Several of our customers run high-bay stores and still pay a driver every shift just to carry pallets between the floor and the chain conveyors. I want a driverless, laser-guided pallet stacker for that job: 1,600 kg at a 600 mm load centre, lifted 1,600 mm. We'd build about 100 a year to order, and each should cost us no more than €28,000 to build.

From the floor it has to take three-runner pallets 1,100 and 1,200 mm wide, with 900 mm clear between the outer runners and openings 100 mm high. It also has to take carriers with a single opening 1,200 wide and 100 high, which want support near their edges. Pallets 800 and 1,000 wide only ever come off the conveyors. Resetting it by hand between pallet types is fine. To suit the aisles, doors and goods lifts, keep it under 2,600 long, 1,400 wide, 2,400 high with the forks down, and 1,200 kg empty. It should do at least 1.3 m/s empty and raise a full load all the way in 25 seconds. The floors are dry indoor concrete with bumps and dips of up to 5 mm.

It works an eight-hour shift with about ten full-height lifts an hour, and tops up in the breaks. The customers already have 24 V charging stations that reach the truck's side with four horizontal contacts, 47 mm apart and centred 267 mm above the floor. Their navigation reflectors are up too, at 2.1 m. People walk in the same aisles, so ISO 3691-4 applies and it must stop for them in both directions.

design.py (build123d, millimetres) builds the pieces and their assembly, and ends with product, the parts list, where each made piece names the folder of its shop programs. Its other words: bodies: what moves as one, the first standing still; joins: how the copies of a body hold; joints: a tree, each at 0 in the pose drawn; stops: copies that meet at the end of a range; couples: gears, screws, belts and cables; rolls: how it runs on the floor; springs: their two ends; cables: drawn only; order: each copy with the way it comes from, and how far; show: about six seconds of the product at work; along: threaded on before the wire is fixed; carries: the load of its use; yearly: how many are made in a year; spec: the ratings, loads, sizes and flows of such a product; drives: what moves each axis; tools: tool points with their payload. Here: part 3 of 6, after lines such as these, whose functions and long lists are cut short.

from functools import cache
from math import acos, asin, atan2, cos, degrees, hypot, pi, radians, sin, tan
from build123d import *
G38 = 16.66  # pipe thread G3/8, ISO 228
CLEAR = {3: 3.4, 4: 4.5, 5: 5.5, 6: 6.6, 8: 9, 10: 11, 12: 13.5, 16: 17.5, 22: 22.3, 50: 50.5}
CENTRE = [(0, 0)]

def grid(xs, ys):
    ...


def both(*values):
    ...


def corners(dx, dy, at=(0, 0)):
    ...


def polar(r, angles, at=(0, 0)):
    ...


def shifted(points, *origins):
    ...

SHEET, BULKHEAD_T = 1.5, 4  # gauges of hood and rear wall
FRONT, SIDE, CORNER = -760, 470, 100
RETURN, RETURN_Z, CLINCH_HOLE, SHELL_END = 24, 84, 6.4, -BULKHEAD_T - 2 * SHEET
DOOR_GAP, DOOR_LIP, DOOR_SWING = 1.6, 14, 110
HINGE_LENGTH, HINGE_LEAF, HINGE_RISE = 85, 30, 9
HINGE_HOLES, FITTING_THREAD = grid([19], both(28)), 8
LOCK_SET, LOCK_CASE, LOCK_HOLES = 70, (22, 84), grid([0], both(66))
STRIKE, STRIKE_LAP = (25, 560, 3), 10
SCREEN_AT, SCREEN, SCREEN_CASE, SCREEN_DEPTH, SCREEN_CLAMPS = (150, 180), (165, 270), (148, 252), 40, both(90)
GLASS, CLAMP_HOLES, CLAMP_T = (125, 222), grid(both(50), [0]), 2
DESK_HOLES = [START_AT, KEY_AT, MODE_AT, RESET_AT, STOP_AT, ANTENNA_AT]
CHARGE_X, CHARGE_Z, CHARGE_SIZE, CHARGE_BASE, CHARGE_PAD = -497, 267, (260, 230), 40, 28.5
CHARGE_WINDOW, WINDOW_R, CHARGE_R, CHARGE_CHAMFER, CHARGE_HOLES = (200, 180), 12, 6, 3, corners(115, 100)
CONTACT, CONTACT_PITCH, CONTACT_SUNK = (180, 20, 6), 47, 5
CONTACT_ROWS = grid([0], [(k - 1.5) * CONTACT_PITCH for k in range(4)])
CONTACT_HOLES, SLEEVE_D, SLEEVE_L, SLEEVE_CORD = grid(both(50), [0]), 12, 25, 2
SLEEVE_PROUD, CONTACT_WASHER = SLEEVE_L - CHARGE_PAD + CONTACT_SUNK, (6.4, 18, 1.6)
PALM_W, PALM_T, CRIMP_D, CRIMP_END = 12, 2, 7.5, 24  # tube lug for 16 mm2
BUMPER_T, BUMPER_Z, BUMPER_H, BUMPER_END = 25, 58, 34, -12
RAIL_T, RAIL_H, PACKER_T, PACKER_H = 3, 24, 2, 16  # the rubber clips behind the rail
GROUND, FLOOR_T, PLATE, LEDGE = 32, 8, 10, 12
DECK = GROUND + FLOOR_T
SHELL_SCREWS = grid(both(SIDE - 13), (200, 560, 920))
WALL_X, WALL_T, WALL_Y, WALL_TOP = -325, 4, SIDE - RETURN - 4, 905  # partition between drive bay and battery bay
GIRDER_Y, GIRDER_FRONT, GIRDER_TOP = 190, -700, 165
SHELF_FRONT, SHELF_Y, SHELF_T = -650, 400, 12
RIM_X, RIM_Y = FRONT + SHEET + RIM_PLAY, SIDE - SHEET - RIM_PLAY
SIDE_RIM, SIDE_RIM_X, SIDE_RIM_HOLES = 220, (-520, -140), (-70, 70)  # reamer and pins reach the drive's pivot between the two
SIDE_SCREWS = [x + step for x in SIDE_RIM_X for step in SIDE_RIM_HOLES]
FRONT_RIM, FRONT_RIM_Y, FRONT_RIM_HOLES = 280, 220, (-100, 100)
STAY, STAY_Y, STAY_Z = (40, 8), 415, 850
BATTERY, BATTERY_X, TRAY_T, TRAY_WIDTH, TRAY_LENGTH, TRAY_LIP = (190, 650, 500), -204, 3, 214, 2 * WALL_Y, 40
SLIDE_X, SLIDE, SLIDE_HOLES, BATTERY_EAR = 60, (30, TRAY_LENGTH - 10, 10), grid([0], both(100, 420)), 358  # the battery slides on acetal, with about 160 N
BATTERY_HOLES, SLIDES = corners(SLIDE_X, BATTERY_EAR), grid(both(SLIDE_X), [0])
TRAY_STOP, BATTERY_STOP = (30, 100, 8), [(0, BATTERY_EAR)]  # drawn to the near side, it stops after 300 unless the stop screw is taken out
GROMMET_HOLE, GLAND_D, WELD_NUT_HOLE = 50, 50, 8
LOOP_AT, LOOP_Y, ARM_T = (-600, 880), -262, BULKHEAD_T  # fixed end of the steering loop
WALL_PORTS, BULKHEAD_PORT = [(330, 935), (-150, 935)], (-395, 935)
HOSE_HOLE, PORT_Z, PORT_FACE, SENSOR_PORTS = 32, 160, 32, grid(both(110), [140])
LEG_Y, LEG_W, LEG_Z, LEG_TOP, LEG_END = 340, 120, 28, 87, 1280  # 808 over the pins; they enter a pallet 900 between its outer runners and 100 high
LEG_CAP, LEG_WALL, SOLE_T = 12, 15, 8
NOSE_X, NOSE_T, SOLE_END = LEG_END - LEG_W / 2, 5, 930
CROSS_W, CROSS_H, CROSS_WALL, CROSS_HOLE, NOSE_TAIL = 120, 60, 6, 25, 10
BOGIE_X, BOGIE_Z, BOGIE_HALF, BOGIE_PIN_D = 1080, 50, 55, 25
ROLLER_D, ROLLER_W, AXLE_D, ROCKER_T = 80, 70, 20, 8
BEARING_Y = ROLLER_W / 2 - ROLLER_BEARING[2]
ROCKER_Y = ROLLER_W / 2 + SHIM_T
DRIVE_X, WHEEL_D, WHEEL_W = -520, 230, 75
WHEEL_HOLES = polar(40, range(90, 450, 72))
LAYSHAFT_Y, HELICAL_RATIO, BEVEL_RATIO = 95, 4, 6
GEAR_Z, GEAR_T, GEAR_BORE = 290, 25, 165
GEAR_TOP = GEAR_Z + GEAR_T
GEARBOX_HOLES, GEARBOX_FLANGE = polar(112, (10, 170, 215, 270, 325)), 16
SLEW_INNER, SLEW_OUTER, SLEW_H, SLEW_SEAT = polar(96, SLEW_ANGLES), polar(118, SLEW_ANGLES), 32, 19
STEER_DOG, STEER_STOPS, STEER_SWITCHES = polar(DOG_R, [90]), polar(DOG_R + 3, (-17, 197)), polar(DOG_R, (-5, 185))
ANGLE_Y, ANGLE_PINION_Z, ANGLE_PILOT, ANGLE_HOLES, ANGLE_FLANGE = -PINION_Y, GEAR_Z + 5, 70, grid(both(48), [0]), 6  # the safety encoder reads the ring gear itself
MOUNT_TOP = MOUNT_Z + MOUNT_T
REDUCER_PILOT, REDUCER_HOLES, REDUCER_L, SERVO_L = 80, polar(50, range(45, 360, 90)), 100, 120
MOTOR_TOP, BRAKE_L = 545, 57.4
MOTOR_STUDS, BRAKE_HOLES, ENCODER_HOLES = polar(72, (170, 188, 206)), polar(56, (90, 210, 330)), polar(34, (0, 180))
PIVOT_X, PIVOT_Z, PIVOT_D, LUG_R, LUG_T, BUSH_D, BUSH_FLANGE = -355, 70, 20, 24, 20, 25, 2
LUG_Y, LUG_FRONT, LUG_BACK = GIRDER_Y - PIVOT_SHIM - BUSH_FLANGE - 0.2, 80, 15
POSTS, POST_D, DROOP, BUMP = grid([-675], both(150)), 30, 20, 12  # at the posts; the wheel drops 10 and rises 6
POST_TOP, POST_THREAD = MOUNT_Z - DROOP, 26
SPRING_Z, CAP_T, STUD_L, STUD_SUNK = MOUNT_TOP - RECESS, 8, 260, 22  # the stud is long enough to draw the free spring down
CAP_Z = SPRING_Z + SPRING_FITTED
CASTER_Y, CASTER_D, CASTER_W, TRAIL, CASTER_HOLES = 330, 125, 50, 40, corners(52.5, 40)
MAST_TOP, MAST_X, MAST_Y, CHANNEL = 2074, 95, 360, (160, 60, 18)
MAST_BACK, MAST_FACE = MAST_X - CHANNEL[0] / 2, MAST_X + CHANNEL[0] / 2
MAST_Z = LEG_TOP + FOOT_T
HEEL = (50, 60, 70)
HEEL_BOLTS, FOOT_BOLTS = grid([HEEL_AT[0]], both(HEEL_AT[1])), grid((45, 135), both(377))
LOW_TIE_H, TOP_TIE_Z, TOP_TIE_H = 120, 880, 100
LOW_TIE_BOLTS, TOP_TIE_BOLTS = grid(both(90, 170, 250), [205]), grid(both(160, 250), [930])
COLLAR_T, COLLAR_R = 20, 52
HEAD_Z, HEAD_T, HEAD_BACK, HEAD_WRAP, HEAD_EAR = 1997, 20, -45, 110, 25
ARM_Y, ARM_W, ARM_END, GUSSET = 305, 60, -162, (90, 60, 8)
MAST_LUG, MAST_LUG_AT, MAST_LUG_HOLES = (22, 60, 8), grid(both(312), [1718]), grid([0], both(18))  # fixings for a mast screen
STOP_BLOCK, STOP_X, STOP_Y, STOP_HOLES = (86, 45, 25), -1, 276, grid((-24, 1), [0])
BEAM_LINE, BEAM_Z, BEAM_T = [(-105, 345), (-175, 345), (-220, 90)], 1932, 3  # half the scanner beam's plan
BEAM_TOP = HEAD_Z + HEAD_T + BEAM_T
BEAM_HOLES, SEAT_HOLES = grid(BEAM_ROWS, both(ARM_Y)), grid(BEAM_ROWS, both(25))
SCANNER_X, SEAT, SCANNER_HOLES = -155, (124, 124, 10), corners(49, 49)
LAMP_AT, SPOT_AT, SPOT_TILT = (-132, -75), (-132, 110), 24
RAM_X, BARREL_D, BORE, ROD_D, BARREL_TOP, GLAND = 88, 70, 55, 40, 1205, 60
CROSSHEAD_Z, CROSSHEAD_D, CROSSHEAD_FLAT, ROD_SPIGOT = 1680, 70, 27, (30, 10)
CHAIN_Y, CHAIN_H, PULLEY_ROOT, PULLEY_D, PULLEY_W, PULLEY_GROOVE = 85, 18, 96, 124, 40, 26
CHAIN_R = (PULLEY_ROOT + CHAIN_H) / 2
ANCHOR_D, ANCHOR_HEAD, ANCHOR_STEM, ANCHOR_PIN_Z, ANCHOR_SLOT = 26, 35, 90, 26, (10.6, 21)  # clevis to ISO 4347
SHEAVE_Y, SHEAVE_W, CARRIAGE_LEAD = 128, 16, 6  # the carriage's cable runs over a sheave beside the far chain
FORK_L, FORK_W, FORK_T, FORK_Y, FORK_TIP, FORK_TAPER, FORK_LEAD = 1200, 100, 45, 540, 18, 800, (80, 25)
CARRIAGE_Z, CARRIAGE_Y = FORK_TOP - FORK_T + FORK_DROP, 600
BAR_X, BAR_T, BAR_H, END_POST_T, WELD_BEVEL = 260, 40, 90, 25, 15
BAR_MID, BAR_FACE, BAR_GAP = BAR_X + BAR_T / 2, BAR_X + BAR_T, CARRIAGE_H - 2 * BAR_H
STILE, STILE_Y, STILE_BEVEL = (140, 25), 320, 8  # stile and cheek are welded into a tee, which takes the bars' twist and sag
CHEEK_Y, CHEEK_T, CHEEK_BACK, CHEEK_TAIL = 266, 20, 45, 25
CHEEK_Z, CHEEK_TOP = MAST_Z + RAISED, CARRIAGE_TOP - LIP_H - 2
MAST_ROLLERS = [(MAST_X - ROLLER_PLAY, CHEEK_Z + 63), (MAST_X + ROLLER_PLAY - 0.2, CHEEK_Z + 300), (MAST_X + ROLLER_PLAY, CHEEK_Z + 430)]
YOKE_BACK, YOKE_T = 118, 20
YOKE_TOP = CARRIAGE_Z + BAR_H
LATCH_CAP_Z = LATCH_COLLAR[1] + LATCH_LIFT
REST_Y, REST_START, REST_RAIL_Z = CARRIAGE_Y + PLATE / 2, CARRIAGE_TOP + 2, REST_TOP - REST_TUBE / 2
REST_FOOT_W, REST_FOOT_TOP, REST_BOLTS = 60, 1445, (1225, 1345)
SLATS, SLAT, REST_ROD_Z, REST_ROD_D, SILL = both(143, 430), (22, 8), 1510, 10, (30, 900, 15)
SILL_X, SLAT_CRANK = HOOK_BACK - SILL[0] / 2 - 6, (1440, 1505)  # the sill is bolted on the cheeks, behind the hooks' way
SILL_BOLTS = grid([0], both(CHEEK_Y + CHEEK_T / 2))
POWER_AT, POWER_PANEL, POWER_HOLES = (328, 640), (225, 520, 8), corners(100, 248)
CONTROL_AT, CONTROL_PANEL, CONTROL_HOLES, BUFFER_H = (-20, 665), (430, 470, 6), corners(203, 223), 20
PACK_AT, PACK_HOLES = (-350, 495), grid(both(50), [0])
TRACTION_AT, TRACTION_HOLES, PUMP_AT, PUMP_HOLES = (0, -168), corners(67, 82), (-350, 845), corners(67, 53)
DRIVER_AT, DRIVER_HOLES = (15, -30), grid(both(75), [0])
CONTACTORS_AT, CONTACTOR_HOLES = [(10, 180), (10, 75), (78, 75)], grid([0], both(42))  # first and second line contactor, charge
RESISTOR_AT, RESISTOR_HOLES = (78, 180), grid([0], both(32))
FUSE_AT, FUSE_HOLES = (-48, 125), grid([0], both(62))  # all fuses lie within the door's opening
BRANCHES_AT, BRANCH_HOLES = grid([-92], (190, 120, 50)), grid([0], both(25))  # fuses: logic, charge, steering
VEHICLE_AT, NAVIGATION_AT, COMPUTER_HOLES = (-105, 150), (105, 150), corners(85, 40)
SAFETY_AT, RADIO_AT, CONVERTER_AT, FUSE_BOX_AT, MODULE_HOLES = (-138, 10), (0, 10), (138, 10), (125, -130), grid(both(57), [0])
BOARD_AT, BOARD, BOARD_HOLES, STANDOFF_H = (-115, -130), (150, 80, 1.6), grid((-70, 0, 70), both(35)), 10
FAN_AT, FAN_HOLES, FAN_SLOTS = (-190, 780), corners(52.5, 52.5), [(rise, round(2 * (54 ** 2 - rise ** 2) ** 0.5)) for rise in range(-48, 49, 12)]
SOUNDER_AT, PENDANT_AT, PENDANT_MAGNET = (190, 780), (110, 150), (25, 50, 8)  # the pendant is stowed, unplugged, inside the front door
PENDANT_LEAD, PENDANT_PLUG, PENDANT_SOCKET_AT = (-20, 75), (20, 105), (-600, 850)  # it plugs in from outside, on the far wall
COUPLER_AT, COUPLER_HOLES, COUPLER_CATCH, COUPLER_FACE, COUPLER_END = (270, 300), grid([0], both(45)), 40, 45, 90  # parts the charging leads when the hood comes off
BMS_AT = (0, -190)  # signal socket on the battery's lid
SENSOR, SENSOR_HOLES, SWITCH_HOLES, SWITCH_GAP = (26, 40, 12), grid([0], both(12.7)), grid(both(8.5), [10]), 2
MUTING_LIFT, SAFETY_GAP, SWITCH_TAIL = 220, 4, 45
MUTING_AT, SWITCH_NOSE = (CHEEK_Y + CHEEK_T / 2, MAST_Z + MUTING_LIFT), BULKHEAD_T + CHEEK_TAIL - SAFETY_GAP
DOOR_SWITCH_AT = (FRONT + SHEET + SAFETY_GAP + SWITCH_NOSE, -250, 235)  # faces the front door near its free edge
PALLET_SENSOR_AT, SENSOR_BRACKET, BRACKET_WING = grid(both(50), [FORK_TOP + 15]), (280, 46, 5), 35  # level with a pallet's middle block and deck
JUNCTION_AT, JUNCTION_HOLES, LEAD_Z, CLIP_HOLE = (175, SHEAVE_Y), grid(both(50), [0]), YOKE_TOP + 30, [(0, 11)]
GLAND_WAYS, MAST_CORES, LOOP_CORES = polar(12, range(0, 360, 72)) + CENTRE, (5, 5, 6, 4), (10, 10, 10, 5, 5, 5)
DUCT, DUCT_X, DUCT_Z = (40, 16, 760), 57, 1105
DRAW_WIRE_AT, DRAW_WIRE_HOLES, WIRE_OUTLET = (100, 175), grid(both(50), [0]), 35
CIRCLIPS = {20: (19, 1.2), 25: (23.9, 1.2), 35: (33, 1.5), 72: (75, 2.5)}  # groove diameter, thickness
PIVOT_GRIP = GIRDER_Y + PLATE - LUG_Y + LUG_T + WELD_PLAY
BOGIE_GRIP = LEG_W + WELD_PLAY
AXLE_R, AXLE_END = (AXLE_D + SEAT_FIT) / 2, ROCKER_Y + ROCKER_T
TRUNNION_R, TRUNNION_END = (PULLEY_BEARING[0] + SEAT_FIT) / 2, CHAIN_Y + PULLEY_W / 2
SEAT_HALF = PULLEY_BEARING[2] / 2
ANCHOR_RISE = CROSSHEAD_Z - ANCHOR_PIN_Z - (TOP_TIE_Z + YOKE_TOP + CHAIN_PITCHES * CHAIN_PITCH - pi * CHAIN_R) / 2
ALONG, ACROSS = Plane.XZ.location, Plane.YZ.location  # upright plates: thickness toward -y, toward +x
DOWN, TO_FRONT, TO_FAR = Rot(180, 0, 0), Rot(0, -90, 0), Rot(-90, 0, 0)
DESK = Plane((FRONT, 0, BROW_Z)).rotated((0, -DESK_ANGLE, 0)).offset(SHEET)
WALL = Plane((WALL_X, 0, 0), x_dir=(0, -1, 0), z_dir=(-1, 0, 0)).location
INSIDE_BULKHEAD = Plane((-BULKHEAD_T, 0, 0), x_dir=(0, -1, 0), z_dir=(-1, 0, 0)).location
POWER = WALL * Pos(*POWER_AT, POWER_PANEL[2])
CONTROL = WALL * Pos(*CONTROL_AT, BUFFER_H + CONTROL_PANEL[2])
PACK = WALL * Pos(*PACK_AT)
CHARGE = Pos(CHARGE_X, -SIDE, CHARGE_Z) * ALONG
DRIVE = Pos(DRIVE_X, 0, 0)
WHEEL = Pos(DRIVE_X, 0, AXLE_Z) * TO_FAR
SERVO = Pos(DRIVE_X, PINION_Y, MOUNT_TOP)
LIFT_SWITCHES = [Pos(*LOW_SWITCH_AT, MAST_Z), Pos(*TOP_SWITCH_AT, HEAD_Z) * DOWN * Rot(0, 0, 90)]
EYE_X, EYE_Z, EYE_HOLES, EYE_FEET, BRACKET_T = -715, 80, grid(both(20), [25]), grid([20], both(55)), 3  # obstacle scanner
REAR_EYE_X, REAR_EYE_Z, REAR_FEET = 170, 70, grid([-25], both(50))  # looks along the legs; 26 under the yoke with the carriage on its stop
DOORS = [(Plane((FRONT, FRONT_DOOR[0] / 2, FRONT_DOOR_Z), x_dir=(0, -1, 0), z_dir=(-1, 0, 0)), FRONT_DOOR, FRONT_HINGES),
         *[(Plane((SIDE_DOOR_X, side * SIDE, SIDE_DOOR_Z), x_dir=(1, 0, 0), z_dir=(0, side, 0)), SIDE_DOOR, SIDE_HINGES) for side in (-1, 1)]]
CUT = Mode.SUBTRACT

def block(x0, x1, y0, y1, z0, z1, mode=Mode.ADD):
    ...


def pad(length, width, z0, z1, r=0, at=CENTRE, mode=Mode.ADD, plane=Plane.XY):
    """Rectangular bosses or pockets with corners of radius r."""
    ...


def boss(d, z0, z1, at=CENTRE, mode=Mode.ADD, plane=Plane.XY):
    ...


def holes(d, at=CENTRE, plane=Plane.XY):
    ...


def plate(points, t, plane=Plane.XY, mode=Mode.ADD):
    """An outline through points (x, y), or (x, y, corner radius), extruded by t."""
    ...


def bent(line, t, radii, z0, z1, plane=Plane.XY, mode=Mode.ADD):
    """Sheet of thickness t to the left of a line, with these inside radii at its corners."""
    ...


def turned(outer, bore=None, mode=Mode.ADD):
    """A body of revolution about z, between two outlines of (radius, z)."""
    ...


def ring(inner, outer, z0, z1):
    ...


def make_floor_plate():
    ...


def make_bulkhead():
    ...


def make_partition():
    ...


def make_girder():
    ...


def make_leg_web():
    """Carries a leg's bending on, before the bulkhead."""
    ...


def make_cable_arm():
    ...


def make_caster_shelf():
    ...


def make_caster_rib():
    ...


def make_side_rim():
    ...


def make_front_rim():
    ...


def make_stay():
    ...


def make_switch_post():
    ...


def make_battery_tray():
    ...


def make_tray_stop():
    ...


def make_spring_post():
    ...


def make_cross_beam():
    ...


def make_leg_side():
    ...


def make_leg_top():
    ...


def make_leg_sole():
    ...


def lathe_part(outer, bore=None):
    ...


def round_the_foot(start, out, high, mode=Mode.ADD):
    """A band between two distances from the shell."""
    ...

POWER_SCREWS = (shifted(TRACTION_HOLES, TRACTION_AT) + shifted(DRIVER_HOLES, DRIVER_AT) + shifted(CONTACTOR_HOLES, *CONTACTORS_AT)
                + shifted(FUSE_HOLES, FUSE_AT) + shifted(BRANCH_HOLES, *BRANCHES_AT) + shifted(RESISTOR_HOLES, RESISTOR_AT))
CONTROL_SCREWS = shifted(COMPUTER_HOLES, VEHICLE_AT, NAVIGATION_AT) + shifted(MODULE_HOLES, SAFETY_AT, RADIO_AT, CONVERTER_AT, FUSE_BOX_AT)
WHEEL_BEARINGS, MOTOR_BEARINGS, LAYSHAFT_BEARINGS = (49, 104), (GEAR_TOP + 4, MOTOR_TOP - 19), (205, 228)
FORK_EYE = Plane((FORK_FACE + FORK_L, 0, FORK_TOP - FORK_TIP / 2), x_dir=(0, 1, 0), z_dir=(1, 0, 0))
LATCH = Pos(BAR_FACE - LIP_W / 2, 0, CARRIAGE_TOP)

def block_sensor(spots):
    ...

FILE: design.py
def make_safety_switch():
    with BuildPart() as switch:
        turned([(8.5, -SWITCH_NOSE), (9, 0.5 - SWITCH_NOSE), (9, SWITCH_TAIL - 10), (6, SWITCH_TAIL - 10), (6, SWITCH_TAIL)])
        hexagon(24, 0, 4)  # lock nut
    return switch.part


@cache
def make_pallet_sensor():
    return block_sensor(SENSOR_HOLES)


@cache
def make_cable_clip():
    with BuildPart() as clip:
        block(-5, 5, 0, 16, 0, 3)
        boss(9, -5, 5, [(0, 6)], plane=Plane.YZ)
        holes(4, [(0, 6)], Plane.YZ)
        holes(CLEAR[3], CLIP_HOLE)
    return clip.part


# ======== Bought: electrics
EAR_T = 4


def module_base(spots, width):
    """The mounting plate of a module."""
    pad(max(2 * max(x for x, _ in spots) + 14, width), max(2 * max(y for _, y in spots) + 14, width), 0, EAR_T, 4)
    holes(CLEAR[4], spots)


def make_battery():
    long, wide, high = BATTERY
    with BuildPart() as battery:
        pad(long, wide, 0, high, 6)
        pad(long + 4, wide + 4, high - 30, high, 8)  # lid
        pad(long - 30, 2 * BATTERY_EAR + 30, 0, 5, 8)
        boss(20, 0, 12, BATTERY_STOP)
        pad(60, 70, high, high + 25, 4, [(0, -260)])  # plug
        boss(20, high, high + 25, [BMS_AT])
        with BuildSketch(Plane.YZ):  # a bow handle at each end
            with Locations((0, 190)):
                RectangleRounded(wide + 100, 150, 25)
                RectangleRounded(wide + 72, 122, 11, mode=CUT)
        extrude(amount=8, both=True)
        holes(CLEAR[6], BATTERY_HOLES)
        boss(8, 0, 12, BATTERY_STOP, CUT)
    return battery.part


def make_charge_socket():
    with BuildPart() as socket:
        module_base(COUPLER_HOLES, 36)
        pad(36, 74, EAR_T, COUPLER_FACE, 4)
        pad(28, 66, 20, COUPLER_FACE, 2, mode=CUT)
        pad(36, 14, COUPLER_CATCH - 6, COUPLER_CATCH, mode=CUT)  # windows for the plug's barbs
    return socket.part


def make_charge_plug():
    # The squeeze arms behind the two barbs are left undrawn
    with BuildPart() as plug:
        pad(27.9, 65.9, 20, COUPLER_FACE, 2)
        plate([(-13.9, COUPLER_CATCH - 4), (13.9, COUPLER_CATCH - 4), (14.7, COUPLER_CATCH - 0.1), (-14.7, COUPLER_CATCH - 0.1)], 12, Plane.XZ.offset(-6))
        pad(36, 74, COUPLER_FACE, COUPLER_END, 4)
    return plug.part


@cache
def make_contact_lug():
    with BuildPart() as lug:
        boss(PALM_W, 0, PALM_T)
        block(0, CRIMP_END - 10, -PALM_W / 2, PALM_W / 2, 0, PALM_T)
        boss(CRIMP_D, CRIMP_END - 11, CRIMP_END, [(0, CRIMP_D / 2 + 0.2)], plane=Plane.YZ)
        boss(CRIMP_D - 2, CRIMP_END - 10, CRIMP_END, [(0, CRIMP_D / 2 + 0.2)], CUT, Plane.YZ)
        holes(CONTACT_WASHER[0])
    return lug.part


def make_traction_controller():
    with BuildPart() as controller:
        module_base(TRACTION_HOLES, 0)
        pad(120, 170, EAR_T, 50, 10)
        boss(12, 50, 62, grid((-36, 0, 36), [-60]) + grid(both(36), [60]))  # U, V, W; B+, B-
        pad(50, 24, 50, 62, 3)
    return controller.part


def make_pump_controller():
    with BuildPart() as controller:
        module_base(PUMP_HOLES, 0)
        pad(120, 112, EAR_T, 50, 10)
        boss(12, 50, 62, corners(25, 40))  # motor below; B+, B- above
        pad(50, 24, 50, 62, 3)
    return controller.part


def make_precharge_resistor():
    with BuildPart() as resistor:
        module_base(RESISTOR_HOLES, 30)
        pad(18, 50, EAR_T, 18, 2)
        boss(5, 18, 26, grid([0], both(20)))
    return resistor.part


def make_steering_driver():
    with BuildPart() as driver:
        module_base(DRIVER_HOLES, 90)
        pad(134, 90, EAR_T, 38, 4)
        pad(110, 14, 38, 48, 1, grid([0], both(28)))
    return driver.part


@cache
def make_contactor():
    with BuildPart() as contactor:
        module_base(CONTACTOR_HOLES, 60)
        pad(60, 66, EAR_T, 55, 8)
        boss(10, 55, 68, grid([0], both(20)))
    return contactor.part


def make_main_fuse():
    with BuildPart() as fuse:
        module_base(FUSE_HOLES, 36)
        pad(36, 104, EAR_T, 24, 4)
        pad(22, 40, 24, 34, 3)
        boss(10, 24, 40, grid([0], both(31)))
    return fuse.part


def make_branch_fuse():
    with BuildPart() as fuse:
        module_base(BRANCH_HOLES, 24)
        pad(24, 38, EAR_T, 18, 3)
        boss(8, 18, 28, grid([0], both(11)))
    return fuse.part


def computer(high):
    with BuildPart() as case:
        module_base(COMPUTER_HOLES, 110)
        pad(154, 110, EAR_T, high, 4)
        pad(4, 70, high - 6, high, at=grid(range(-60, 61, 12), [15]), mode=CUT)  # cooling fins
        pad(22, 14, high, high + 8, 1, grid((-54, -18, 18, 54), [-40]))
    return case.part


def make_vehicle_controller():
    return computer(40)


def make_navigation_computer():
    return computer(50)


def small_module(width, high):
    with BuildPart() as case:
        module_base(MODULE_HOLES, width)
        pad(98, width, EAR_T, high, 3)
        pad(84, 10, high, high + 8, 1, grid([0], both(width / 2 - 10)))  # plug-in terminals
    return case.part


def make_safety_controller():
    return small_module(100, 45)


def make_radio_gateway():
    return small_module(80, 28)


def make_converter():
    return small_module(100, 35)


def make_fuse_box():
    return small_module(80, 32)


def make_hand_control():
    with BuildPart() as pendant:
        pad(70, 120, 0, 41, 12)
        boss(18, 41, 45, grid(both(16), (-35, 0, 35)))
        for d, (x, end) in ((12, PENDANT_LEAD), (20, PENDANT_PLUG)):  # cord grip; the plug, parked in a dummy socket
            boss(d, -end, -50, [(x, 20)], plane=Plane.XZ)
        boss(PENDANT_MAGNET[1], 0, PENDANT_MAGNET[2], mode=CUT)
    return pendant.part


def make_sounder():
    with BuildPart() as sounder:
        module_base(MODULE_HOLES, 40)
        turned([(42, 0), (42, 25), (25, 45)])
        boss(64, 0, 8, mode=CUT)
    return sounder.part


def make_fan():
    with BuildPart() as fan:
        pad(120, 120, 0, 25, 7)
        holes(115)
        boss(42, 0, 23)
        with Locations((0, 0, 1.5)):
            with PolarLocations(39, 4):
                Box(40, 5, 3)
        with Locations(*[Rot(0, 0, a) * Pos(37, 0, 13) * Rot(35, 0, 0) for a in range(0, 360, 72)]):
            Box(36, 20, 1.5)
        holes(CLEAR[4], FAN_HOLES)
    return fan.part


def make_navigation_scanner():
    with BuildPart() as base:
        pad(116, 116, 0, 32, 8)
        holes(CLEAR[6], SCANNER_HOLES)
        boss(12, 11, 32, SCANNER_HOLES, CUT)
        boss(14, 58, 70, [(0, 16)], plane=Plane.YZ)  # M12 plug
    return base.part


def make_scanner_head():
    return lathe_part([(52, 32), (52, 55), (46, 57), (42, 95), (46, 97), (46, 112), (40, 118)])


def make_obstacle_scanner():
    with BuildPart() as base:
        pad(60, 60, 0, 40, 6, [(-30, 0)])
        boss(4, -9, 0, EYE_HOLES, CUT, Plane.YZ)
    return base.part


def make_obstacle_hood():
    return lathe_part([(25, 40), (29, 74), (29, 81), (25, 85)])


def bezel_band(high, mode=Mode.ADD):
    with BuildSketch() as band:
        RectangleRounded(SCREEN[0] - 4, SCREEN[1] - 4, 5)
        RectangleRounded(SCREEN[0] - 14, SCREEN[1] - 14, 2, mode=CUT)
    extrude(band.sketch, high, mode=mode)


def make_bezel_seal():
    """The clamps squeeze it by a third."""
    with BuildPart() as seal:
        bezel_band(3)
    return seal.part


def make_touchscreen():
    with BuildPart() as screen:
        pad(*SCREEN, 0, 6, 6)
        chamfer(screen.edges().group_by(Axis.Z)[-1], 2)
        pad(*SCREEN_CASE, -SCREEN_DEPTH, 0, 3)
        pad(GLASS[0] + 3, GLASS[1] + 3, 3, 6, mode=CUT)
        bezel_band(2, CUT)
        boss(4, -SCREEN_DEPTH, 12 - SCREEN_DEPTH, shifted(CLAMP_HOLES, *grid([0], SCREEN_CLAMPS)), CUT)
    return screen.part


def make_screen_glass():
    with BuildPart() as glass:
        pad(*GLASS, 4, 6)
    return glass.part


def make_screen_gasket():
    with BuildPart() as gasket:
        pad(GLASS[0] + 3, GLASS[1] + 3, 3, 4)
        pad(GLASS[0] - 10, GLASS[1] - 10, 3, 4, mode=CUT)
    return gasket.part


# Fittings for 22.3 holes: the collar seats on z = 0.
BARREL = [(9.5, -45), (9.5, -14), (11, -14), (11, 0)]
BEZEL = [(14.75, 0), (14.75, 9), (13.5, 11)]


def make_push_button():
    return lathe_part([*BARREL, *BEZEL, (11.25, 11), (11.25, 14), (10, 15)])


def make_emergency_stop():
    with BuildPart() as button:
        turned([*BARREL, *BEZEL, (9, 11), (9, 20), (15, 20), (15, 39)])
        fillet(button.edges().group_by(Axis.Z)[-1], 9)
    return button.part


def make_key_switch():
    with BuildPart() as switch:
        turned([*BARREL, *BEZEL, (9.5, 11), (9.5, 13)])
        pad(8, 2.5, 13, 22)
        boss(22, -2, 2, [(0, 31)], plane=Plane.XZ)
    return switch.part


def make_antenna():
    return lathe_part([(5, -25), (5, -14), *BARREL[2:], (14, 0), (14, 8), (6.5, 14), (6, 60), (4, 66), (2.5, 243), (1.5, 245)])


def make_pendant_socket():
    return lathe_part([(8, -25), (8, -14), *BARREL[2:], (14, 0), (14, 4), (12, 4), (12, 16), (11, 17)])


def make_status_lamp():
    return lathe_part([*BARREL[2:], (16, 0), (16, 14), (29, 20), (29, 30)])


def make_status_dome():
    with BuildPart() as dome:
        boss(58, 30, 80)
        fillet(dome.edges().group_by(Axis.Z)[-1], 14)
    return dome.part


SPOT_PLANE = Plane((0, 0, 50)).rotated((0, SPOT_TILT, 0))


def make_blue_spot():
    with BuildPart() as lamp:
        turned(BARREL[2:])
        bent([(-41, 60), (-41, 0), (41, 0), (41, 60)], 3, [2, 2], -15, 15, Plane.YZ)  # swivel bracket
        boss(12, -45, 45, [(0, 50)], plane=Plane.XZ)
        boss(74, -25, 25, plane=SPOT_PLANE)
    return lamp.part


def make_blue_lens():
    with BuildPart() as lens:
        boss(66, 25, 33, plane=SPOT_PLANE)
    return lens.part


def make_contact_edge():
    with BuildPart() as edge:
        round_the_foot(0.2, BUMPER_T, BUMPER_H)
        level = [e for e in edge.edges() if abs((e @ 0).Z - (e @ 1).Z) < 0.01]
        outer = [e for e in level if all(p.X < FRONT - BUMPER_T + 0.1 or abs(p.Y) > SIDE + BUMPER_T - 0.1 for p in (e @ 0, e @ 1))]
        fillet(outer, 12)
        round_the_foot(-1, PACKER_T + RAIL_T + 4, PACKER_H + 0.6, CUT)  # clears packer and screws
        round_the_foot(PACKER_T, PACKER_T + RAIL_T, RAIL_H, CUT)
    return edge.part


# ======== Bought: door fittings
def hinge_leaf(side, knuckles):
    """The shoulders of the two leaves meet when the door is fully open."""
    (x, z), = polar(12, [90 - DOOR_SWING / 2], (0, HINGE_RISE))
    half, pin = HINGE_LENGTH / 2, [(0, HINGE_RISE)]
    plate([(side, 0), (side * HINGE_LEAF, 0), (side * HINGE_LEAF, 9, 3), (side * 14, 9), (side * x, z), (0, HINGE_RISE)], HINGE_LENGTH, Plane.XZ.offset(-half))
    boss(14.6, -half, half, pin, CUT, Plane.XZ)
    for start, end in knuckles:
        boss(14, start, end, pin, plane=Plane.XZ)
        block(side * 4, side * 12, -end, -start, 2, 10)
    boss(5, 0, FITTING_THREAD, [(side * u, v) for u, v in HINGE_HOLES], CUT)


@cache
def make_frame_leaf():
    with BuildPart() as leaf:
        hinge_leaf(-1, [(-HINGE_LENGTH / 2, -20), (20, HINGE_LENGTH / 2)])
        boss(6, -20, 20, [(0, HINGE_RISE)], plane=Plane.XZ)
    return leaf.part


@cache
def make_door_leaf():
    with BuildPart() as leaf:
        hinge_leaf(1, [(-19.9, 19.9)])
        holes(6.1, [(0, HINGE_RISE)], Plane.XZ)
    return leaf.part


@cache
def make_door_lock():
    with BuildPart() as lock:
        pad(30, 152, 0, 9, 8)
        chamfer(lock.edges().group_by(Axis.Z)[-1], 2)
        pad(18, 100, 9, 13, 5, [(0, 18)])  # folded handle
        boss(17, 9, 13, [(0, -52)])
        pad(2, 9, 8, 13, at=[(0, -52)], mode=CUT)
        pad(*LOCK_CASE, -16, 0, 3)
        boss(8.1, -16, 0, mode=CUT)
        boss(4, 0, FITTING_THREAD, LOCK_HOLES, CUT)
    return lock.part


@cache
def make_lock_tongue():
    grip, crank = -SHEET - STRIKE[2] - 0.6, LOCK_SET - STRIKE_LAP - 4
    with BuildPart() as tongue:
        plate([(-9, -16.2), (crank, -16.2), (crank, grip), (LOCK_SET + 12, grip), (LOCK_SET + 12, grip - 3), (crank + 3, grip - 3), (crank + 3, -19.2), (-9, -19.2)],
              18, Plane.XZ.offset(-9))
        boss(8, -17, -1)
    return tongue.part


# ======== Bought: standard parts
CAP_HEADS = {3: (5.5, 2.5), 4: (7, 3), 5: (8.5, 4), 6: (10, 5), 8: (13, 6), 10: (16, 8), 12: (18, 10), 16: (24, 14)}  # diameter, key
BUTTON_HEADS = {4: (7.6, 2.2, 2.5), 5: (9.5, 2.75, 3), 6: (10.5, 3.3, 4), 8: (14, 4.4, 5)}  # diameter, height, key


def hexagon(flats, z0, z1, mode=Mode.ADD):
    with BuildSketch(Plane.XY.offset(z0)) as outline:
        RegularPolygon(flats / 2, 6, major_radius=False, rotation=30)
    extrude(outline.sketch, z1 - z0, mode=mode)


def shank(d, length):
    return [(d / 2 - 0.5, -length), (d / 2, 0.5 - length)]


@cache
def make_cap_screw(d, length):
    head, key = CAP_HEADS[d]
    with BuildPart() as screw:
        turned([*shank(d, length), (d / 2, 0), (head / 2, 0), (head / 2, 0.9 * d), (head / 2 - 0.1 * d, d)])
        hexagon(key, 0.45 * d, d, CUT)
    return screw.part


@cache
def make_button_screw(d, length):
    head, high, key = BUTTON_HEADS[d]
    with BuildPart() as screw:
        turned([*shank(d, length), (d / 2, 0), (head / 2, 0), (head / 2, 0.15 * high), (0.42 * head, 0.6 * high), (0.22 * head, high)])
        hexagon(key, 0.3 * high, high, CUT)
    return screw.part


@cache
def make_countersunk_screw(d, length):
    with BuildPart() as screw:
        turned([*shank(d, length), (d / 2, -0.62 * d), (1.12 * d, 0)])
        hexagon({4: 2.5, 6: 4, 10: 6}[d], -0.44 * d, 0, CUT)
    return screw.part


@cache
def make_hex_bolt():
    with BuildPart() as bolt:
        turned([*shank(12, 30), (6, 0)])
        hexagon(18, 0, 7.5)
    return bolt.part


def make_set_screw():
    with BuildPart() as screw:
        turned([*shank(6, 8), (3, 0)])
        hexagon(3, -3, 0, CUT)
    return screw.part


@cache
def make_spring_stud():
    return lathe_part([*shank(12, STUD_L), (6, 0)])


@cache
def make_nut(d, flats, high):
    with BuildPart() as nut:
        hexagon(flats, 0, high)
        holes(d)
    return nut.part

@cache
def make_weld_nut():
    with BuildPart() as nut:
        hexagon(11, 0, 4.3)
        boss(WELD_NUT_HOLE - 0.1, -0.7, 0)
        holes(6)
    return nut.part


@cache
def make_clinch_nut():
    return lathe_part([(CLINCH_HOLE / 2, -0.9), (CLINCH_HOLE / 2, 0), (4.35, 0), (4.35, 2)], [(2.5, -0.9), (2.5, 2)])


@cache
def make_o_ring():
    with BuildPart() as seal:
        Torus((SLEEVE_D + SLEEVE_CORD) / 2, SLEEVE_CORD / 2)
    return seal.part


@cache
def make_insert_nut():
    with BuildPart() as nut:
        hexagon(10, 0, 5.2)
        turned([(4.7, 5.2), (4, 7)])
        holes(6)
    return nut.part


def make_gland(cores):
    with BuildPart() as gland:
        turned([(GLAND_D / 2, -15), (GLAND_D / 2, 0), (26, 0), (26, 42), (21, 48)])
        hexagon(60, 0, 11.5)
        hexagon(60, 20, 38)
        boss(38, -15, 25, mode=CUT)
        for d, at in zip(cores, GLAND_WAYS):
            holes(d, [at])
    return gland.part


def make_collar_gland():
    with BuildPart() as gland:
        turned([(10, -10), (10, 0), (11, 0), (11, 24), (8, 28)])
        hexagon(24, 0, 6)
        hexagon(24, 11, 22)
        boss(14, -10, 12, mode=CUT)
        holes(CARRIAGE_LEAD)
    return gland.part


@cache
def make_hose_end():
    with BuildPart() as end:
        turned([(G38 / 2, -12), (G38 / 2, 0), (10, 0), (10, 30)])
        hexagon(22, 0, 12)
        holes(6.5)
    return end.part


@cache
def make_ring(inner, outer, width):
    """Bearing rings, seals, shims and ring nuts."""
    with BuildPart() as part:
        ring(inner, outer, 0, width)
    return part.part


@cache
def make_anchor_pin():
    r, seat = 3.97, ANCHOR_D + 0.2
    return lathe_part([(6, -3), (6, 0), (r, 0), (r, seat), (3.5, seat), (3.5, seat + 0.95), (r, seat + 0.95), (r, seat + 3), (r - 0.6, seat + 3.6)])


@cache
def make_anchor_clip():
    with BuildPart() as clip:
        ring(7, 14, 0, 0.9)
        block(0, 7, -2.9, 2.9, 0, 0.9, CUT)
    return clip.part


CIRCLIP_LUGS = {20: (4, 2.6, 2, 3.6), 25: (4.4, 3, 2, 4.2), 35: (5.6, 3.9, 2.5, 5)}  # lug height, ring width, plier hole, gap


@cache
def make_circlip(d):
    (seat, t), (lug, width, eye, gap) = CIRCLIPS[d], CIRCLIP_LUGS[d]
    inner, across = seat / 2, gap / 2 + eye
    with BuildPart() as clip:
        with BuildSketch() as flat:
            with Locations((0, 0.2 * width)):
                Circle(inner + 0.8 * width)
            with Locations(*grid(both(across), [-0.6 * inner])):
                Rectangle(2 * eye, inner + lug, align=(Align.CENTER, Align.MAX))
            Circle(inner + lug, mode=Mode.INTERSECT)
            Circle(inner, mode=CUT)
            Rectangle(gap, inner + 2 * lug, align=(Align.CENTER, Align.MAX), mode=CUT)
            fillet(flat.vertices(), 0.15 * width)
            with Locations(*grid(both(across), [-((inner + lug - eye) ** 2 - across ** 2) ** 0.5])):
                Circle(eye / 2, mode=CUT)
        extrude(amount=t)
    return clip.part


@cache
def make_bore_circlip():
    seat, t = CIRCLIPS[72]
    with BuildPart() as clip:
        boss(seat, 0, t)
        holes(seat - 10, [(0, -1.4)])
        boss(8, 0, t, polar(seat / 2 - 4.5, (251, 289)))
        block(-8, 8, -seat, 0, 0, t, CUT)
        holes(3, polar(seat / 2 - 5, (250, 290)))
    return clip.part


@cache
def make_grommet(wall, hole=GROMMET_HOLE):
    r = hole / 2
    return lathe_part([(r + 2, -3), (r + 2, 0), (r, 0), (r, wall), (r + 2, wall), (r + 2, wall + 3)], [(r - 4, -3), (r - 4, wall + 3)])


def make_cable_duct():
    wide, deep, long = DUCT
    with BuildPart() as duct:
        pad(wide, deep, 0, long, 2, [(0, deep / 2)])
        pad(wide - 3, deep - 3, 0, long, 0.5, [(0, deep / 2)], CUT)
    return duct.part


@cache
def make_rubber_mount():
    return lathe_part([(3, -18), (3, 0), (10, 0), (10, BUFFER_H), (3, BUFFER_H), (3, BUFFER_H + 18)])


@cache
def make_standoff():
    with BuildPart() as standoff:
        hexagon(5.5, 0, STANDOFF_H)
        boss(3, -6, 0)
        boss(3, STANDOFF_H - 7, STANDOFF_H, mode=CUT)
    return standoff.part


# ======== Where the copies stand
def spots(points, z, *frames, turn=Location()):
    """A place at each point, at height z, in each of the frames."""
    return [frame * Pos(x, y, z) * turn for frame in frames or [Location()] for x, y in points]


def inward(x, y, z):
    """A place on each side of the vehicle, with its z toward the middle."""
    return [Pos(x, -y, z) * TO_FAR, Pos(x, y, z) * ALONG]


def on_desk(at):
    return DESK.location * Pos(*at)


BOGIES = [Pos(BOGIE_X, y, BOGIE_Z) * ALONG for y in both(LEG_Y)]
BOGIE_PINS, PIVOT_PINS = inward(BOGIE_X, LEG_Y + LEG_W / 2, BOGIE_Z), inward(PIVOT_X, GIRDER_Y + PLATE, PIVOT_Z)
ROLLERS = spots(grid(both(BOGIE_HALF), [ROLLER_D / 2 - BOGIE_Z]), 0, *BOGIES)
ROLLER_SEATS = [roller * Pos(0, 0, z) for roller in ROLLERS for z in (BEARING_Y, -ROLLER_W / 2)]
CASTERS = spots(grid([DRIVE_X], both(CASTER_Y)), 0)
LIFT_STOPS = spots(grid([STOP_X], both(STOP_Y)), HEAD_Z + HEAD_T)
DRAW_WIRE = Pos(*DRAW_WIRE_AT, MAST_Z)
PULLEYS = [place * DOWN for place in inward(RAM_X, CHAIN_Y, CROSSHEAD_Z)]
ANCHORS = spots(grid([RAM_X - CHAIN_R], both(CHAIN_Y)), TOP_TIE_Z) + spots(grid([RAM_X + CHAIN_R], both(CHAIN_Y)), YOKE_TOP)
ANCHOR_PINS = [anchor * Pos(0, ANCHOR_D / 2, ANCHOR_RISE + ANCHOR_PIN_Z) * ALONG for anchor in ANCHORS]
STUBS = [place * DOWN for x, z in MAST_ROLLERS for place in inward(x, CHEEK_Y + CHEEK_T, z)]
STILES = [Pos(BAR_X, y, YOKE_TOP) * ACROSS for y in both(STILE_Y)]
PALLET_SENSORS = spots(PALLET_SENSOR_AT, BAR_X, ACROSS, turn=Rot(0, 0, 90))
FORKS = spots(grid([0], both(FORK_Y)), 0)
MAST_LUGS = spots(MAST_LUG_AT, MAST_BACK, ACROSS, turn=DOWN)
JUNCTION = Pos(*JUNCTION_AT, YOKE_TOP)
SHEAVE = Pos(RAM_X, TRUNNION_END, CROSSHEAD_Z) * TO_FAR
TENSIONER_PLACE = Pos(RAM_X - CHAIN_R, SHEAVE_Y, TOP_TIE_Z - COLLAR_T)
ANGLE_ENCODER = DRIVE * Pos(0, ANGLE_Y, MOUNT_TOP)
MUTING_SWITCH, DOOR_SWITCH = INSIDE_BULKHEAD * Pos(*MUTING_AT), Pos(*DOOR_SWITCH_AT) * ACROSS
PENDANT_SOCKET, COUPLER = Pos(PENDANT_SOCKET_AT[0], SIDE, PENDANT_SOCKET_AT[1]) * TO_FAR, WALL * Pos(*COUPLER_AT)
REAR_BRACKET, REAR_EYE = Pos(REAR_EYE_X, 0, MAST_Z), Pos(REAR_EYE_X, 0, REAR_EYE_Z) * Rot(0, 0, 180)
CLIPS = spots([(0, LEAD_Z - YOKE_TOP)], STILE[1], *STILES)
GLANDS = [INSIDE_BULKHEAD * Pos(*BULKHEAD_PORT), Pos(LOOP_AT[0], LOOP_Y - ARM_T, LOOP_AT[1]) * ALONG]
HOSE_ENDS = [PACK * DOWN, Pos(RAM_X - PORT_FACE, 0, PORT_Z) * TO_FRONT]
SCANNER = Pos(SCANNER_X, 0, BEAM_TOP + SEAT[2])
LAMP, SPOT = spots([LAMP_AT, SPOT_AT], BEAM_Z, turn=DOWN)
HINGES = [plane.location * Pos(0, y) for plane, _, spacing in DOORS for y in both(spacing)]
LOCKS = [plane.location * Pos(size[0] - LOCK_SET, 0) for plane, size, _ in DOORS]
SCREEN_PLACE = on_desk(SCREEN_AT)
CLAMPS = spots(grid([0], SCREEN_CLAMPS), -SCREEN_DEPTH - CLAMP_T, SCREEN_PLACE)
CONTACTS = spots(CONTACT_ROWS, CHARGE_BASE + CHARGE_PAD - CONTACT_SUNK + CONTACT[2], CHARGE)
CONTACT_STUDS = [CHARGE * Pos(x, y, CHARGE_BASE - SLEEVE_PROUD) * Rot(0, 0, degrees(atan2(-y, -x))) * DOWN  # on the sleeves' ends, x toward the grommet
                 for x, y in shifted(CONTACT_HOLES, *CONTACT_ROWS)]
MINUS_STUD, PILOT_STUD, WAKE_STUD, PLUS_STUD = 0, 3, 4, 7  # the wired stud of each bar, from the lowest bar up
EYE_BRACKET = Pos(EYE_X, 0, DECK)
TRAY = Pos(BATTERY_X, 0, GIRDER_TOP)
BATTERY_PLACE = TRAY * Pos(0, 0, TRAY_T + SLIDE[2])
BOARD_PLACE = CONTROL * Pos(*BOARD_AT, STANDOFF_H)
PENDANT = DOORS[0][0].location * Pos(*PENDANT_AT, -SHEET) * DOWN

PLACES = {
    # Chassis
    "Girder": [Pos(0, y, 0) * ALONG for y in (-GIRDER_Y, GIRDER_Y + PLATE)],
    "Caster rib": [DRIVE * Rot(0, 0, turn) * Pos(x - PLATE / 2, 0, 0) * ACROSS for turn in (180, 0) for x in both(DRIVE_X - SHELF_FRONT - PLATE / 2)],
    "Caster shelf": [Pos(DRIVE_X, side * CASTER_Y, GIRDER_TOP) * Rot(0, 0, 90 - 90 * side) for side in (-1, 1)],
    "Side rim": spots(grid(SIDE_RIM_X, both(RIM_Y - PLATE / 2)), 0, turn=ALONG),
    "Front rim": [Pos(RIM_X + PLATE / 2, y, 0) * ACROSS for y in both(FRONT_RIM_Y)],
    "Stay": spots(grid([0], both(STAY_Y)), STAY_Z),
    "Tray nut": spots(BATTERY_HOLES, 0, TRAY, turn=DOWN),
    "Partition nut": spots(shifted(POWER_HOLES, POWER_AT) + shifted(CONTROL_HOLES, CONTROL_AT), -WALL_T, WALL, turn=DOWN),
    "Leg web": [Pos(0, y + PLATE / 2, 0) * ALONG for y in both(LEG_Y - PLATE)],
    "Spring post": spots(POSTS, DECK),
    "Leg side": [Pos(0, y + step, 0) * ALONG for y in both(LEG_Y) for step in (LEG_WALL - LEG_W / 2, LEG_W / 2)],
    "Leg top": [Pos(0, -LEG_Y, LEG_TOP) * DOWN, Pos(0, LEG_Y, LEG_TOP - LEG_CAP)],
    "Leg sole": spots(grid([0], both(LEG_Y)), LEG_Z + 4),
    "Leg nose": spots(grid([NOSE_X], both(LEG_Y)), LEG_Z),
    # Bogies and casters
    "Rocker": [bogie * Pos(0, 0, z) for bogie in BOGIES for z in (ROCKER_Y, -AXLE_END)],
    "Roller axle": ROLLERS,
    "Load roller": ROLLERS,
    "Load tyre": ROLLERS,
    "Roller bearing inner": ROLLER_SEATS,
    "Roller bearing outer": ROLLER_SEATS,
    "Roller shim": [roller * Pos(0, 0, z) for roller in ROLLERS for z in (ROLLER_W / 2, -ROCKER_Y)],
    "Bogie pin": BOGIE_PINS,
    "Bogie circlip": [pin * Pos(0, 0, BOGIE_GRIP + 0.05) for pin in BOGIE_PINS],
    "Caster plate": CASTERS,
    "Caster fork": CASTERS,
    "Caster wheel": [caster * Pos(TRAIL, 0, CASTER_D / 2) * ALONG for caster in CASTERS],
    "Caster screw": spots(CASTER_HOLES, GIRDER_TOP - 12, *CASTERS, turn=DOWN),
    # Floating drive plate and steering
    "Pivot lug": [Pos(PIVOT_X, y, PIVOT_Z) * ALONG for y in (LUG_T - LUG_Y, LUG_Y)],
    "Pivot bush": inward(PIVOT_X, LUG_Y, PIVOT_Z),
    "Pivot shim": inward(PIVOT_X, GIRDER_Y, PIVOT_Z),
    "Pivot pin": PIVOT_PINS,
    "Pivot circlip": [pin * Pos(0, 0, PIVOT_GRIP + 0.05) for pin in PIVOT_PINS],
    "Drive spring": spots(POSTS, SPRING_Z),
    "Spring guide": spots(POSTS, POST_TOP),
    "Spring cap": spots(POSTS, CAP_Z),
    "Spring stud": spots(POSTS, POST_TOP - STUD_SUNK + STUD_L),
    "Spring nut": spots(POSTS, CAP_Z + CAP_T),
    "Spring locknut": spots(POSTS, CAP_Z + CAP_T + 10.8),
    "Outer ring screw": spots(SLEW_OUTER, MOUNT_TOP, DRIVE),
    "Inner ring screw": spots(SLEW_INNER, GEAR_TOP + SLEW_SEAT, DRIVE),
    "Steering dog": spots(STEER_DOG, GEAR_TOP, DRIVE),
    "Steering stop": spots(STEER_STOPS, GEAR_TOP + 3, DRIVE),
    "Steering switch": spots(STEER_SWITCHES, MOUNT_TOP, DRIVE),
    "Reducer screw": spots(REDUCER_HOLES, 10, SERVO),
    "Steering encoder screw": spots(ANGLE_HOLES, ANGLE_FLANGE, ANGLE_ENCODER),
    # Traction
    "Wheel shaft bearing": [WHEEL * Pos(0, 0, y) for y in WHEEL_BEARINGS],
    "Layshaft bearing": [DRIVE * Pos(0, LAYSHAFT_Y, z) for z in LAYSHAFT_BEARINGS],
    "Motor bearing": [DRIVE * Pos(0, 0, z) for z in MOTOR_BEARINGS],
    "Gear housing screw": spots(GEARBOX_HOLES, GEAR_Z - GEARBOX_FLANGE, DRIVE, turn=DOWN),
    "Wheel screw": spots(WHEEL_HOLES, 5, WHEEL, turn=DOWN),
    "Brake screw": spots(BRAKE_HOLES, MOTOR_TOP + BRAKE_L, DRIVE),
    "Encoder screw": spots(ENCODER_HOLES, MOTOR_TOP + BRAKE_L + 4, DRIVE),
    # Mast
    "Upright": [Pos(MAST_X, side * MAST_Y, MAST_Z) * Rot(0, 0, 90 + 90 * side) for side in (-1, 1)],
    "Mast heel": spots(HEEL_BOLTS, MAST_Z),
    "Mast lug": MAST_LUGS,
    "Lug washer": spots(MAST_LUG_HOLES, MAST_LUG[2], *MAST_LUGS),
    "Lug screw": spots(MAST_LUG_HOLES, MAST_LUG[2] + 1.6, *MAST_LUGS),
    "Rear bracket screw": spots(REAR_FEET, BRACKET_T, REAR_BRACKET),
    "Rear scanner screw": spots(EYE_HOLES, BRACKET_T, REAR_EYE * ACROSS),
    "Head gusset": [Pos(MAST_BACK, y + GUSSET[2] / 2, HEAD_Z) * ALONG for y in both(ARM_Y + 15)],
    "Tie bolt": spots(LOW_TIE_BOLTS + TOP_TIE_BOLTS, 0, INSIDE_BULKHEAD),
    "Heel bolt": spots(HEEL_BOLTS, MAST_Z + HEEL[2]),
    "Foot bolt": spots(FOOT_BOLTS, MAST_Z),
    "Lift stop": LIFT_STOPS,
    "Lift stop screw": spots(STOP_HOLES, STOP_BLOCK[2], *LIFT_STOPS),
    "Lift switch": LIFT_SWITCHES,
    "Draw-wire screw": spots(DRAW_WIRE_HOLES, EAR_T, DRAW_WIRE),
    "Lift switch screw": spots(SWITCH_HOLES, SENSOR[2], *LIFT_SWITCHES),
    # Lift drive
    "Chain pulley": PULLEYS,
    "Pulley bearing inner": spots(CENTRE, -SEAT_HALF, *PULLEYS),
    "Pulley bearing outer": spots(CENTRE, -SEAT_HALF, *PULLEYS),
    "Trunnion circlip": spots(CENTRE, SEAT_HALF + 0.05, *PULLEYS),
    "Pulley circlip": spots(CENTRE, SEAT_HALF + 0.05, *PULLEYS),
    "Chain anchor": spots(CENTRE, ANCHOR_RISE, *ANCHORS),
    "Adjusting nut": ANCHORS,
    "Chain end": spots(CENTRE, ANCHOR_RISE + ANCHOR_PIN_Z, *ANCHORS),
    "Anchor pin": ANCHOR_PINS,
    "Anchor clip": spots(CENTRE, ANCHOR_D + 0.22, *ANCHOR_PINS),
    "Anchor nut": spots(CENTRE, -YOKE_T - 14.8, *ANCHORS),
    "Anchor locknut": spots(CENTRE, -YOKE_T - 22.8, *ANCHORS),
    "Power pack screw": spots(PACK_HOLES, -WALL_T, PACK, turn=DOWN),
    "Hose end": HOSE_ENDS,
    # Carriage
    "End post": spots(grid([BAR_MID], both(CARRIAGE_Y - END_POST_T / 2)), YOKE_TOP, turn=ALONG),
    "Stile": STILES,
    "Cheek": [Pos(0, y, 0) * ALONG for y in (-CHEEK_Y, CHEEK_Y + CHEEK_T)],
    "Roller stub": STUBS,
    "Mast roller": STUBS,
    "Roller cover": STUBS,
    "Fork": FORKS,
    "Fork latch": [fork * LATCH for fork in FORKS],
    "Latch cap": [fork * LATCH * Pos(0, 0, LATCH_CAP_Z) for fork in FORKS],
    "Fork photocell": [fork * FORK_EYE.location for fork in FORKS],
    "Junction screw": spots(JUNCTION_HOLES, EAR_T, JUNCTION),
    "Pallet sensor": PALLET_SENSORS,
    "Pallet sensor screw": spots(SENSOR_HOLES, SENSOR[2], *PALLET_SENSORS),
    "Cable clip": CLIPS,
    "Cable clip screw": spots(CLIP_HOLE, 3, *CLIPS),
    "Backrest foot": [Pos(BAR_MID, y + PLATE / 2, 0) * ALONG for y in both(REST_Y)],
    "Backrest slat": [Pos(BAR_MID, y + SLAT[1] / 2, 0) * ALONG for y in SLATS],
    "Backrest bolt": [place * DOWN for z in REST_BOLTS for place in inward(BAR_MID, CARRIAGE_Y + PLATE, z)],
    "Sill bolt": spots(shifted(SILL_BOLTS, (SILL_X, 0)), CHEEK_TOP + SILL[2]),
    # Scanner beam
    "Beam screw": spots(BEAM_HOLES, BEAM_TOP),
    "Seat screw": spots(SEAT_HOLES, BEAM_TOP - BEAM_T, turn=DOWN),
    "Scanner screw": spots(SCANNER_HOLES, 11, SCANNER),
    "Lamp nut": spots(CENTRE, -BEAM_T - 6, LAMP, SPOT),
    # Cabinet
    "Door strike": [plane.location * Pos(size[0] - STRIKE_LAP + STRIKE[0] / 2, 0, -SHEET - STRIKE[2]) for plane, size, _ in DOORS],
    "Shell nut": spots(SHELL_SCREWS, SHEET, INSIDE_BULKHEAD),
    "Shell screw": spots(SHELL_SCREWS, 0, ACROSS),
    "Side door": [plane.location for plane, _, _ in DOORS[1:]],
    "Frame leaf": HINGES,
    "Door leaf": HINGES,
    "Frame leaf screw": spots([(-x, y) for x, y in HINGE_HOLES], -SHEET, *HINGES, turn=DOWN),
    "Door leaf screw": spots(HINGE_HOLES, -SHEET, *HINGES, turn=DOWN),
    "Door lock": [lock * Rot(0, 0, turn) for lock, turn in zip(LOCKS, (0, 0, 180))],
    "Lock tongue": LOCKS,
    "Lock screw": spots(LOCK_HOLES, -SHEET, *LOCKS, turn=DOWN),
    "Screen clamp": CLAMPS,
    "Screen screw": spots(CLAMP_HOLES, 0, *CLAMPS, turn=DOWN),
    "Desk nut": spots(DESK_HOLES, -SHEET - 6, DESK.location),
    "Contact bar": CONTACTS,
    "Contact screw": spots(CONTACT_HOLES, 0, *CONTACTS),
    "Contact sleeve": spots(CENTRE, -SLEEVE_L, *CONTACT_STUDS),
    "Contact O-ring": spots(CENTRE, -SLEEVE_PROUD / 2, *CONTACT_STUDS),
    "Contact washer": CONTACT_STUDS,
    "Contact lug": spots(CENTRE, CONTACT_WASHER[2], CONTACT_STUDS[MINUS_STUD], CONTACT_STUDS[PLUS_STUD]),
    "Contact nut": [place * Pos(0, 0, CONTACT_WASHER[2] + PALM_T * (k in (MINUS_STUD, PLUS_STUD))) for k, place in enumerate(CONTACT_STUDS)],
    "Charging screw": spots(CHARGE_HOLES, -SHEET, CHARGE, turn=DOWN),
    "Side rail screw": [place * DOWN for x in SIDE_SCREWS for place in inward(x, SIDE + PACKER_T + RAIL_T, BUMPER_Z)],
    "Front rail screw": [Pos(FRONT - PACKER_T - RAIL_T, y + step, BUMPER_Z) * TO_FRONT for y in both(FRONT_RIM_Y) for step in FRONT_RIM_HOLES],
    "Bracket screw": spots(EYE_FEET, BRACKET_T, EYE_BRACKET),
    "Obstacle screw": spots(EYE_HOLES, BRACKET_T, Pos(EYE_X, 0, EYE_Z) * ACROSS),
    # Electrics
    "Battery screw": spots(BATTERY_HOLES, 5, BATTERY_PLACE),
    "Battery slide": spots(SLIDES, 0, BATTERY_PLACE),
    "Slide screw": spots(shifted(SLIDE_HOLES, *SLIDES), 0, BATTERY_PLACE),
    "Battery stop screw": spots(BATTERY_STOP, 12, BATTERY_PLACE),
    "Power panel screw": spots(POWER_HOLES, 0, POWER),
    "Contactor": spots(CONTACTORS_AT, 0, POWER),
    "Power screw": spots(POWER_SCREWS, EAR_T, POWER),
    "Rubber mount": spots(shifted(CONTROL_HOLES, CONTROL_AT), 0, WALL),
    "Control panel nut": spots(CONTROL_HOLES, 0, CONTROL),
    "Control screw": spots(CONTROL_SCREWS, EAR_T, CONTROL),
    "Standoff": spots(BOARD_HOLES, -STANDOFF_H, BOARD_PLACE),
    "Board screw": spots(BOARD_HOLES, BOARD[2], BOARD_PLACE),
    "Pump controller screw": spots(shifted(PUMP_HOLES, PUMP_AT), EAR_T, WALL),
    "Charge socket screw": spots(COUPLER_HOLES, EAR_T, COUPLER),
    "Fan screw": spots(shifted(FAN_HOLES, FAN_AT), 25, INSIDE_BULKHEAD),
    "Sounder screw": spots(shifted(MODULE_HOLES, SOUNDER_AT), EAR_T, INSIDE_BULKHEAD),
    "Partition grommet": spots(WALL_PORTS, -WALL_T, WALL),
    "Gland nut": spots(CENTRE, -ARM_T - 10, *GLANDS),
    "Mast grommet": spots([(0, PORT_Z), *SENSOR_PORTS], -BULKHEAD_T, ACROSS),
}

if __name__ == "__main__":
    assembly = Compound(children=[
        Pos(0, 0, GROUND) * make_floor_plate(),  # Floor plate-1
        INSIDE_BULKHEAD * Pos(0, 0, -BULKHEAD_T) * make_bulkhead(),  # Bulkhead-1
        WALL * Pos(0, 0, -WALL_T) * make_partition(),  # Partition-1
        *[place * make_girder() for place in PLACES["Girder"]],  # Girder
        *[place * make_caster_rib() for place in PLACES["Caster rib"]],  # Caster rib
        *[place * make_caster_shelf() for place in PLACES["Caster shelf"]],  # Caster shelf
        *[place * make_side_rim() for place in PLACES["Side rim"]],  # Side rim
        *[place * make_front_rim() for place in PLACES["Front rim"]],  # Front rim
        *[place * make_stay() for place in PLACES["Stay"]],  # Stay
        TRAY * make_battery_tray(),  # Battery tray-1
        TRAY * Pos(0, 0, TRAY_T) * make_tray_stop(),  # Tray stop-1
        *[place * make_weld_nut() for place in PLACES["Tray nut"]],  # Tray nut
        *[place * make_weld_nut() for place in PLACES["Partition nut"]],  # Partition nut
        *[place * make_leg_web() for place in PLACES["Leg web"]],  # Leg web
        Pos(0, LOOP_Y, 0) * ALONG * make_cable_arm(),  # Cable arm-1
        *[place * make_spring_post() for place in PLACES["Spring post"]],  # Spring post
        DOOR_SWITCH * make_switch_post(),  # Switch post-1
        DOOR_SWITCH * make_safety_switch(),  # Door switch-1
        MUTING_SWITCH * make_safety_switch(),  # Muting switch-1
        Pos(RAM_X, 0, LEG_TOP - CROSS_H / 2) * make_cross_beam(),  # Cross beam-1
        *[place * make_leg_side() for place in PLACES["Leg side"]],  # Leg side
        *[place * make_leg_top() for place in PLACES["Leg top"]],  # Leg top
        *[place * make_leg_sole() for place in PLACES["Leg sole"]],  # Leg sole
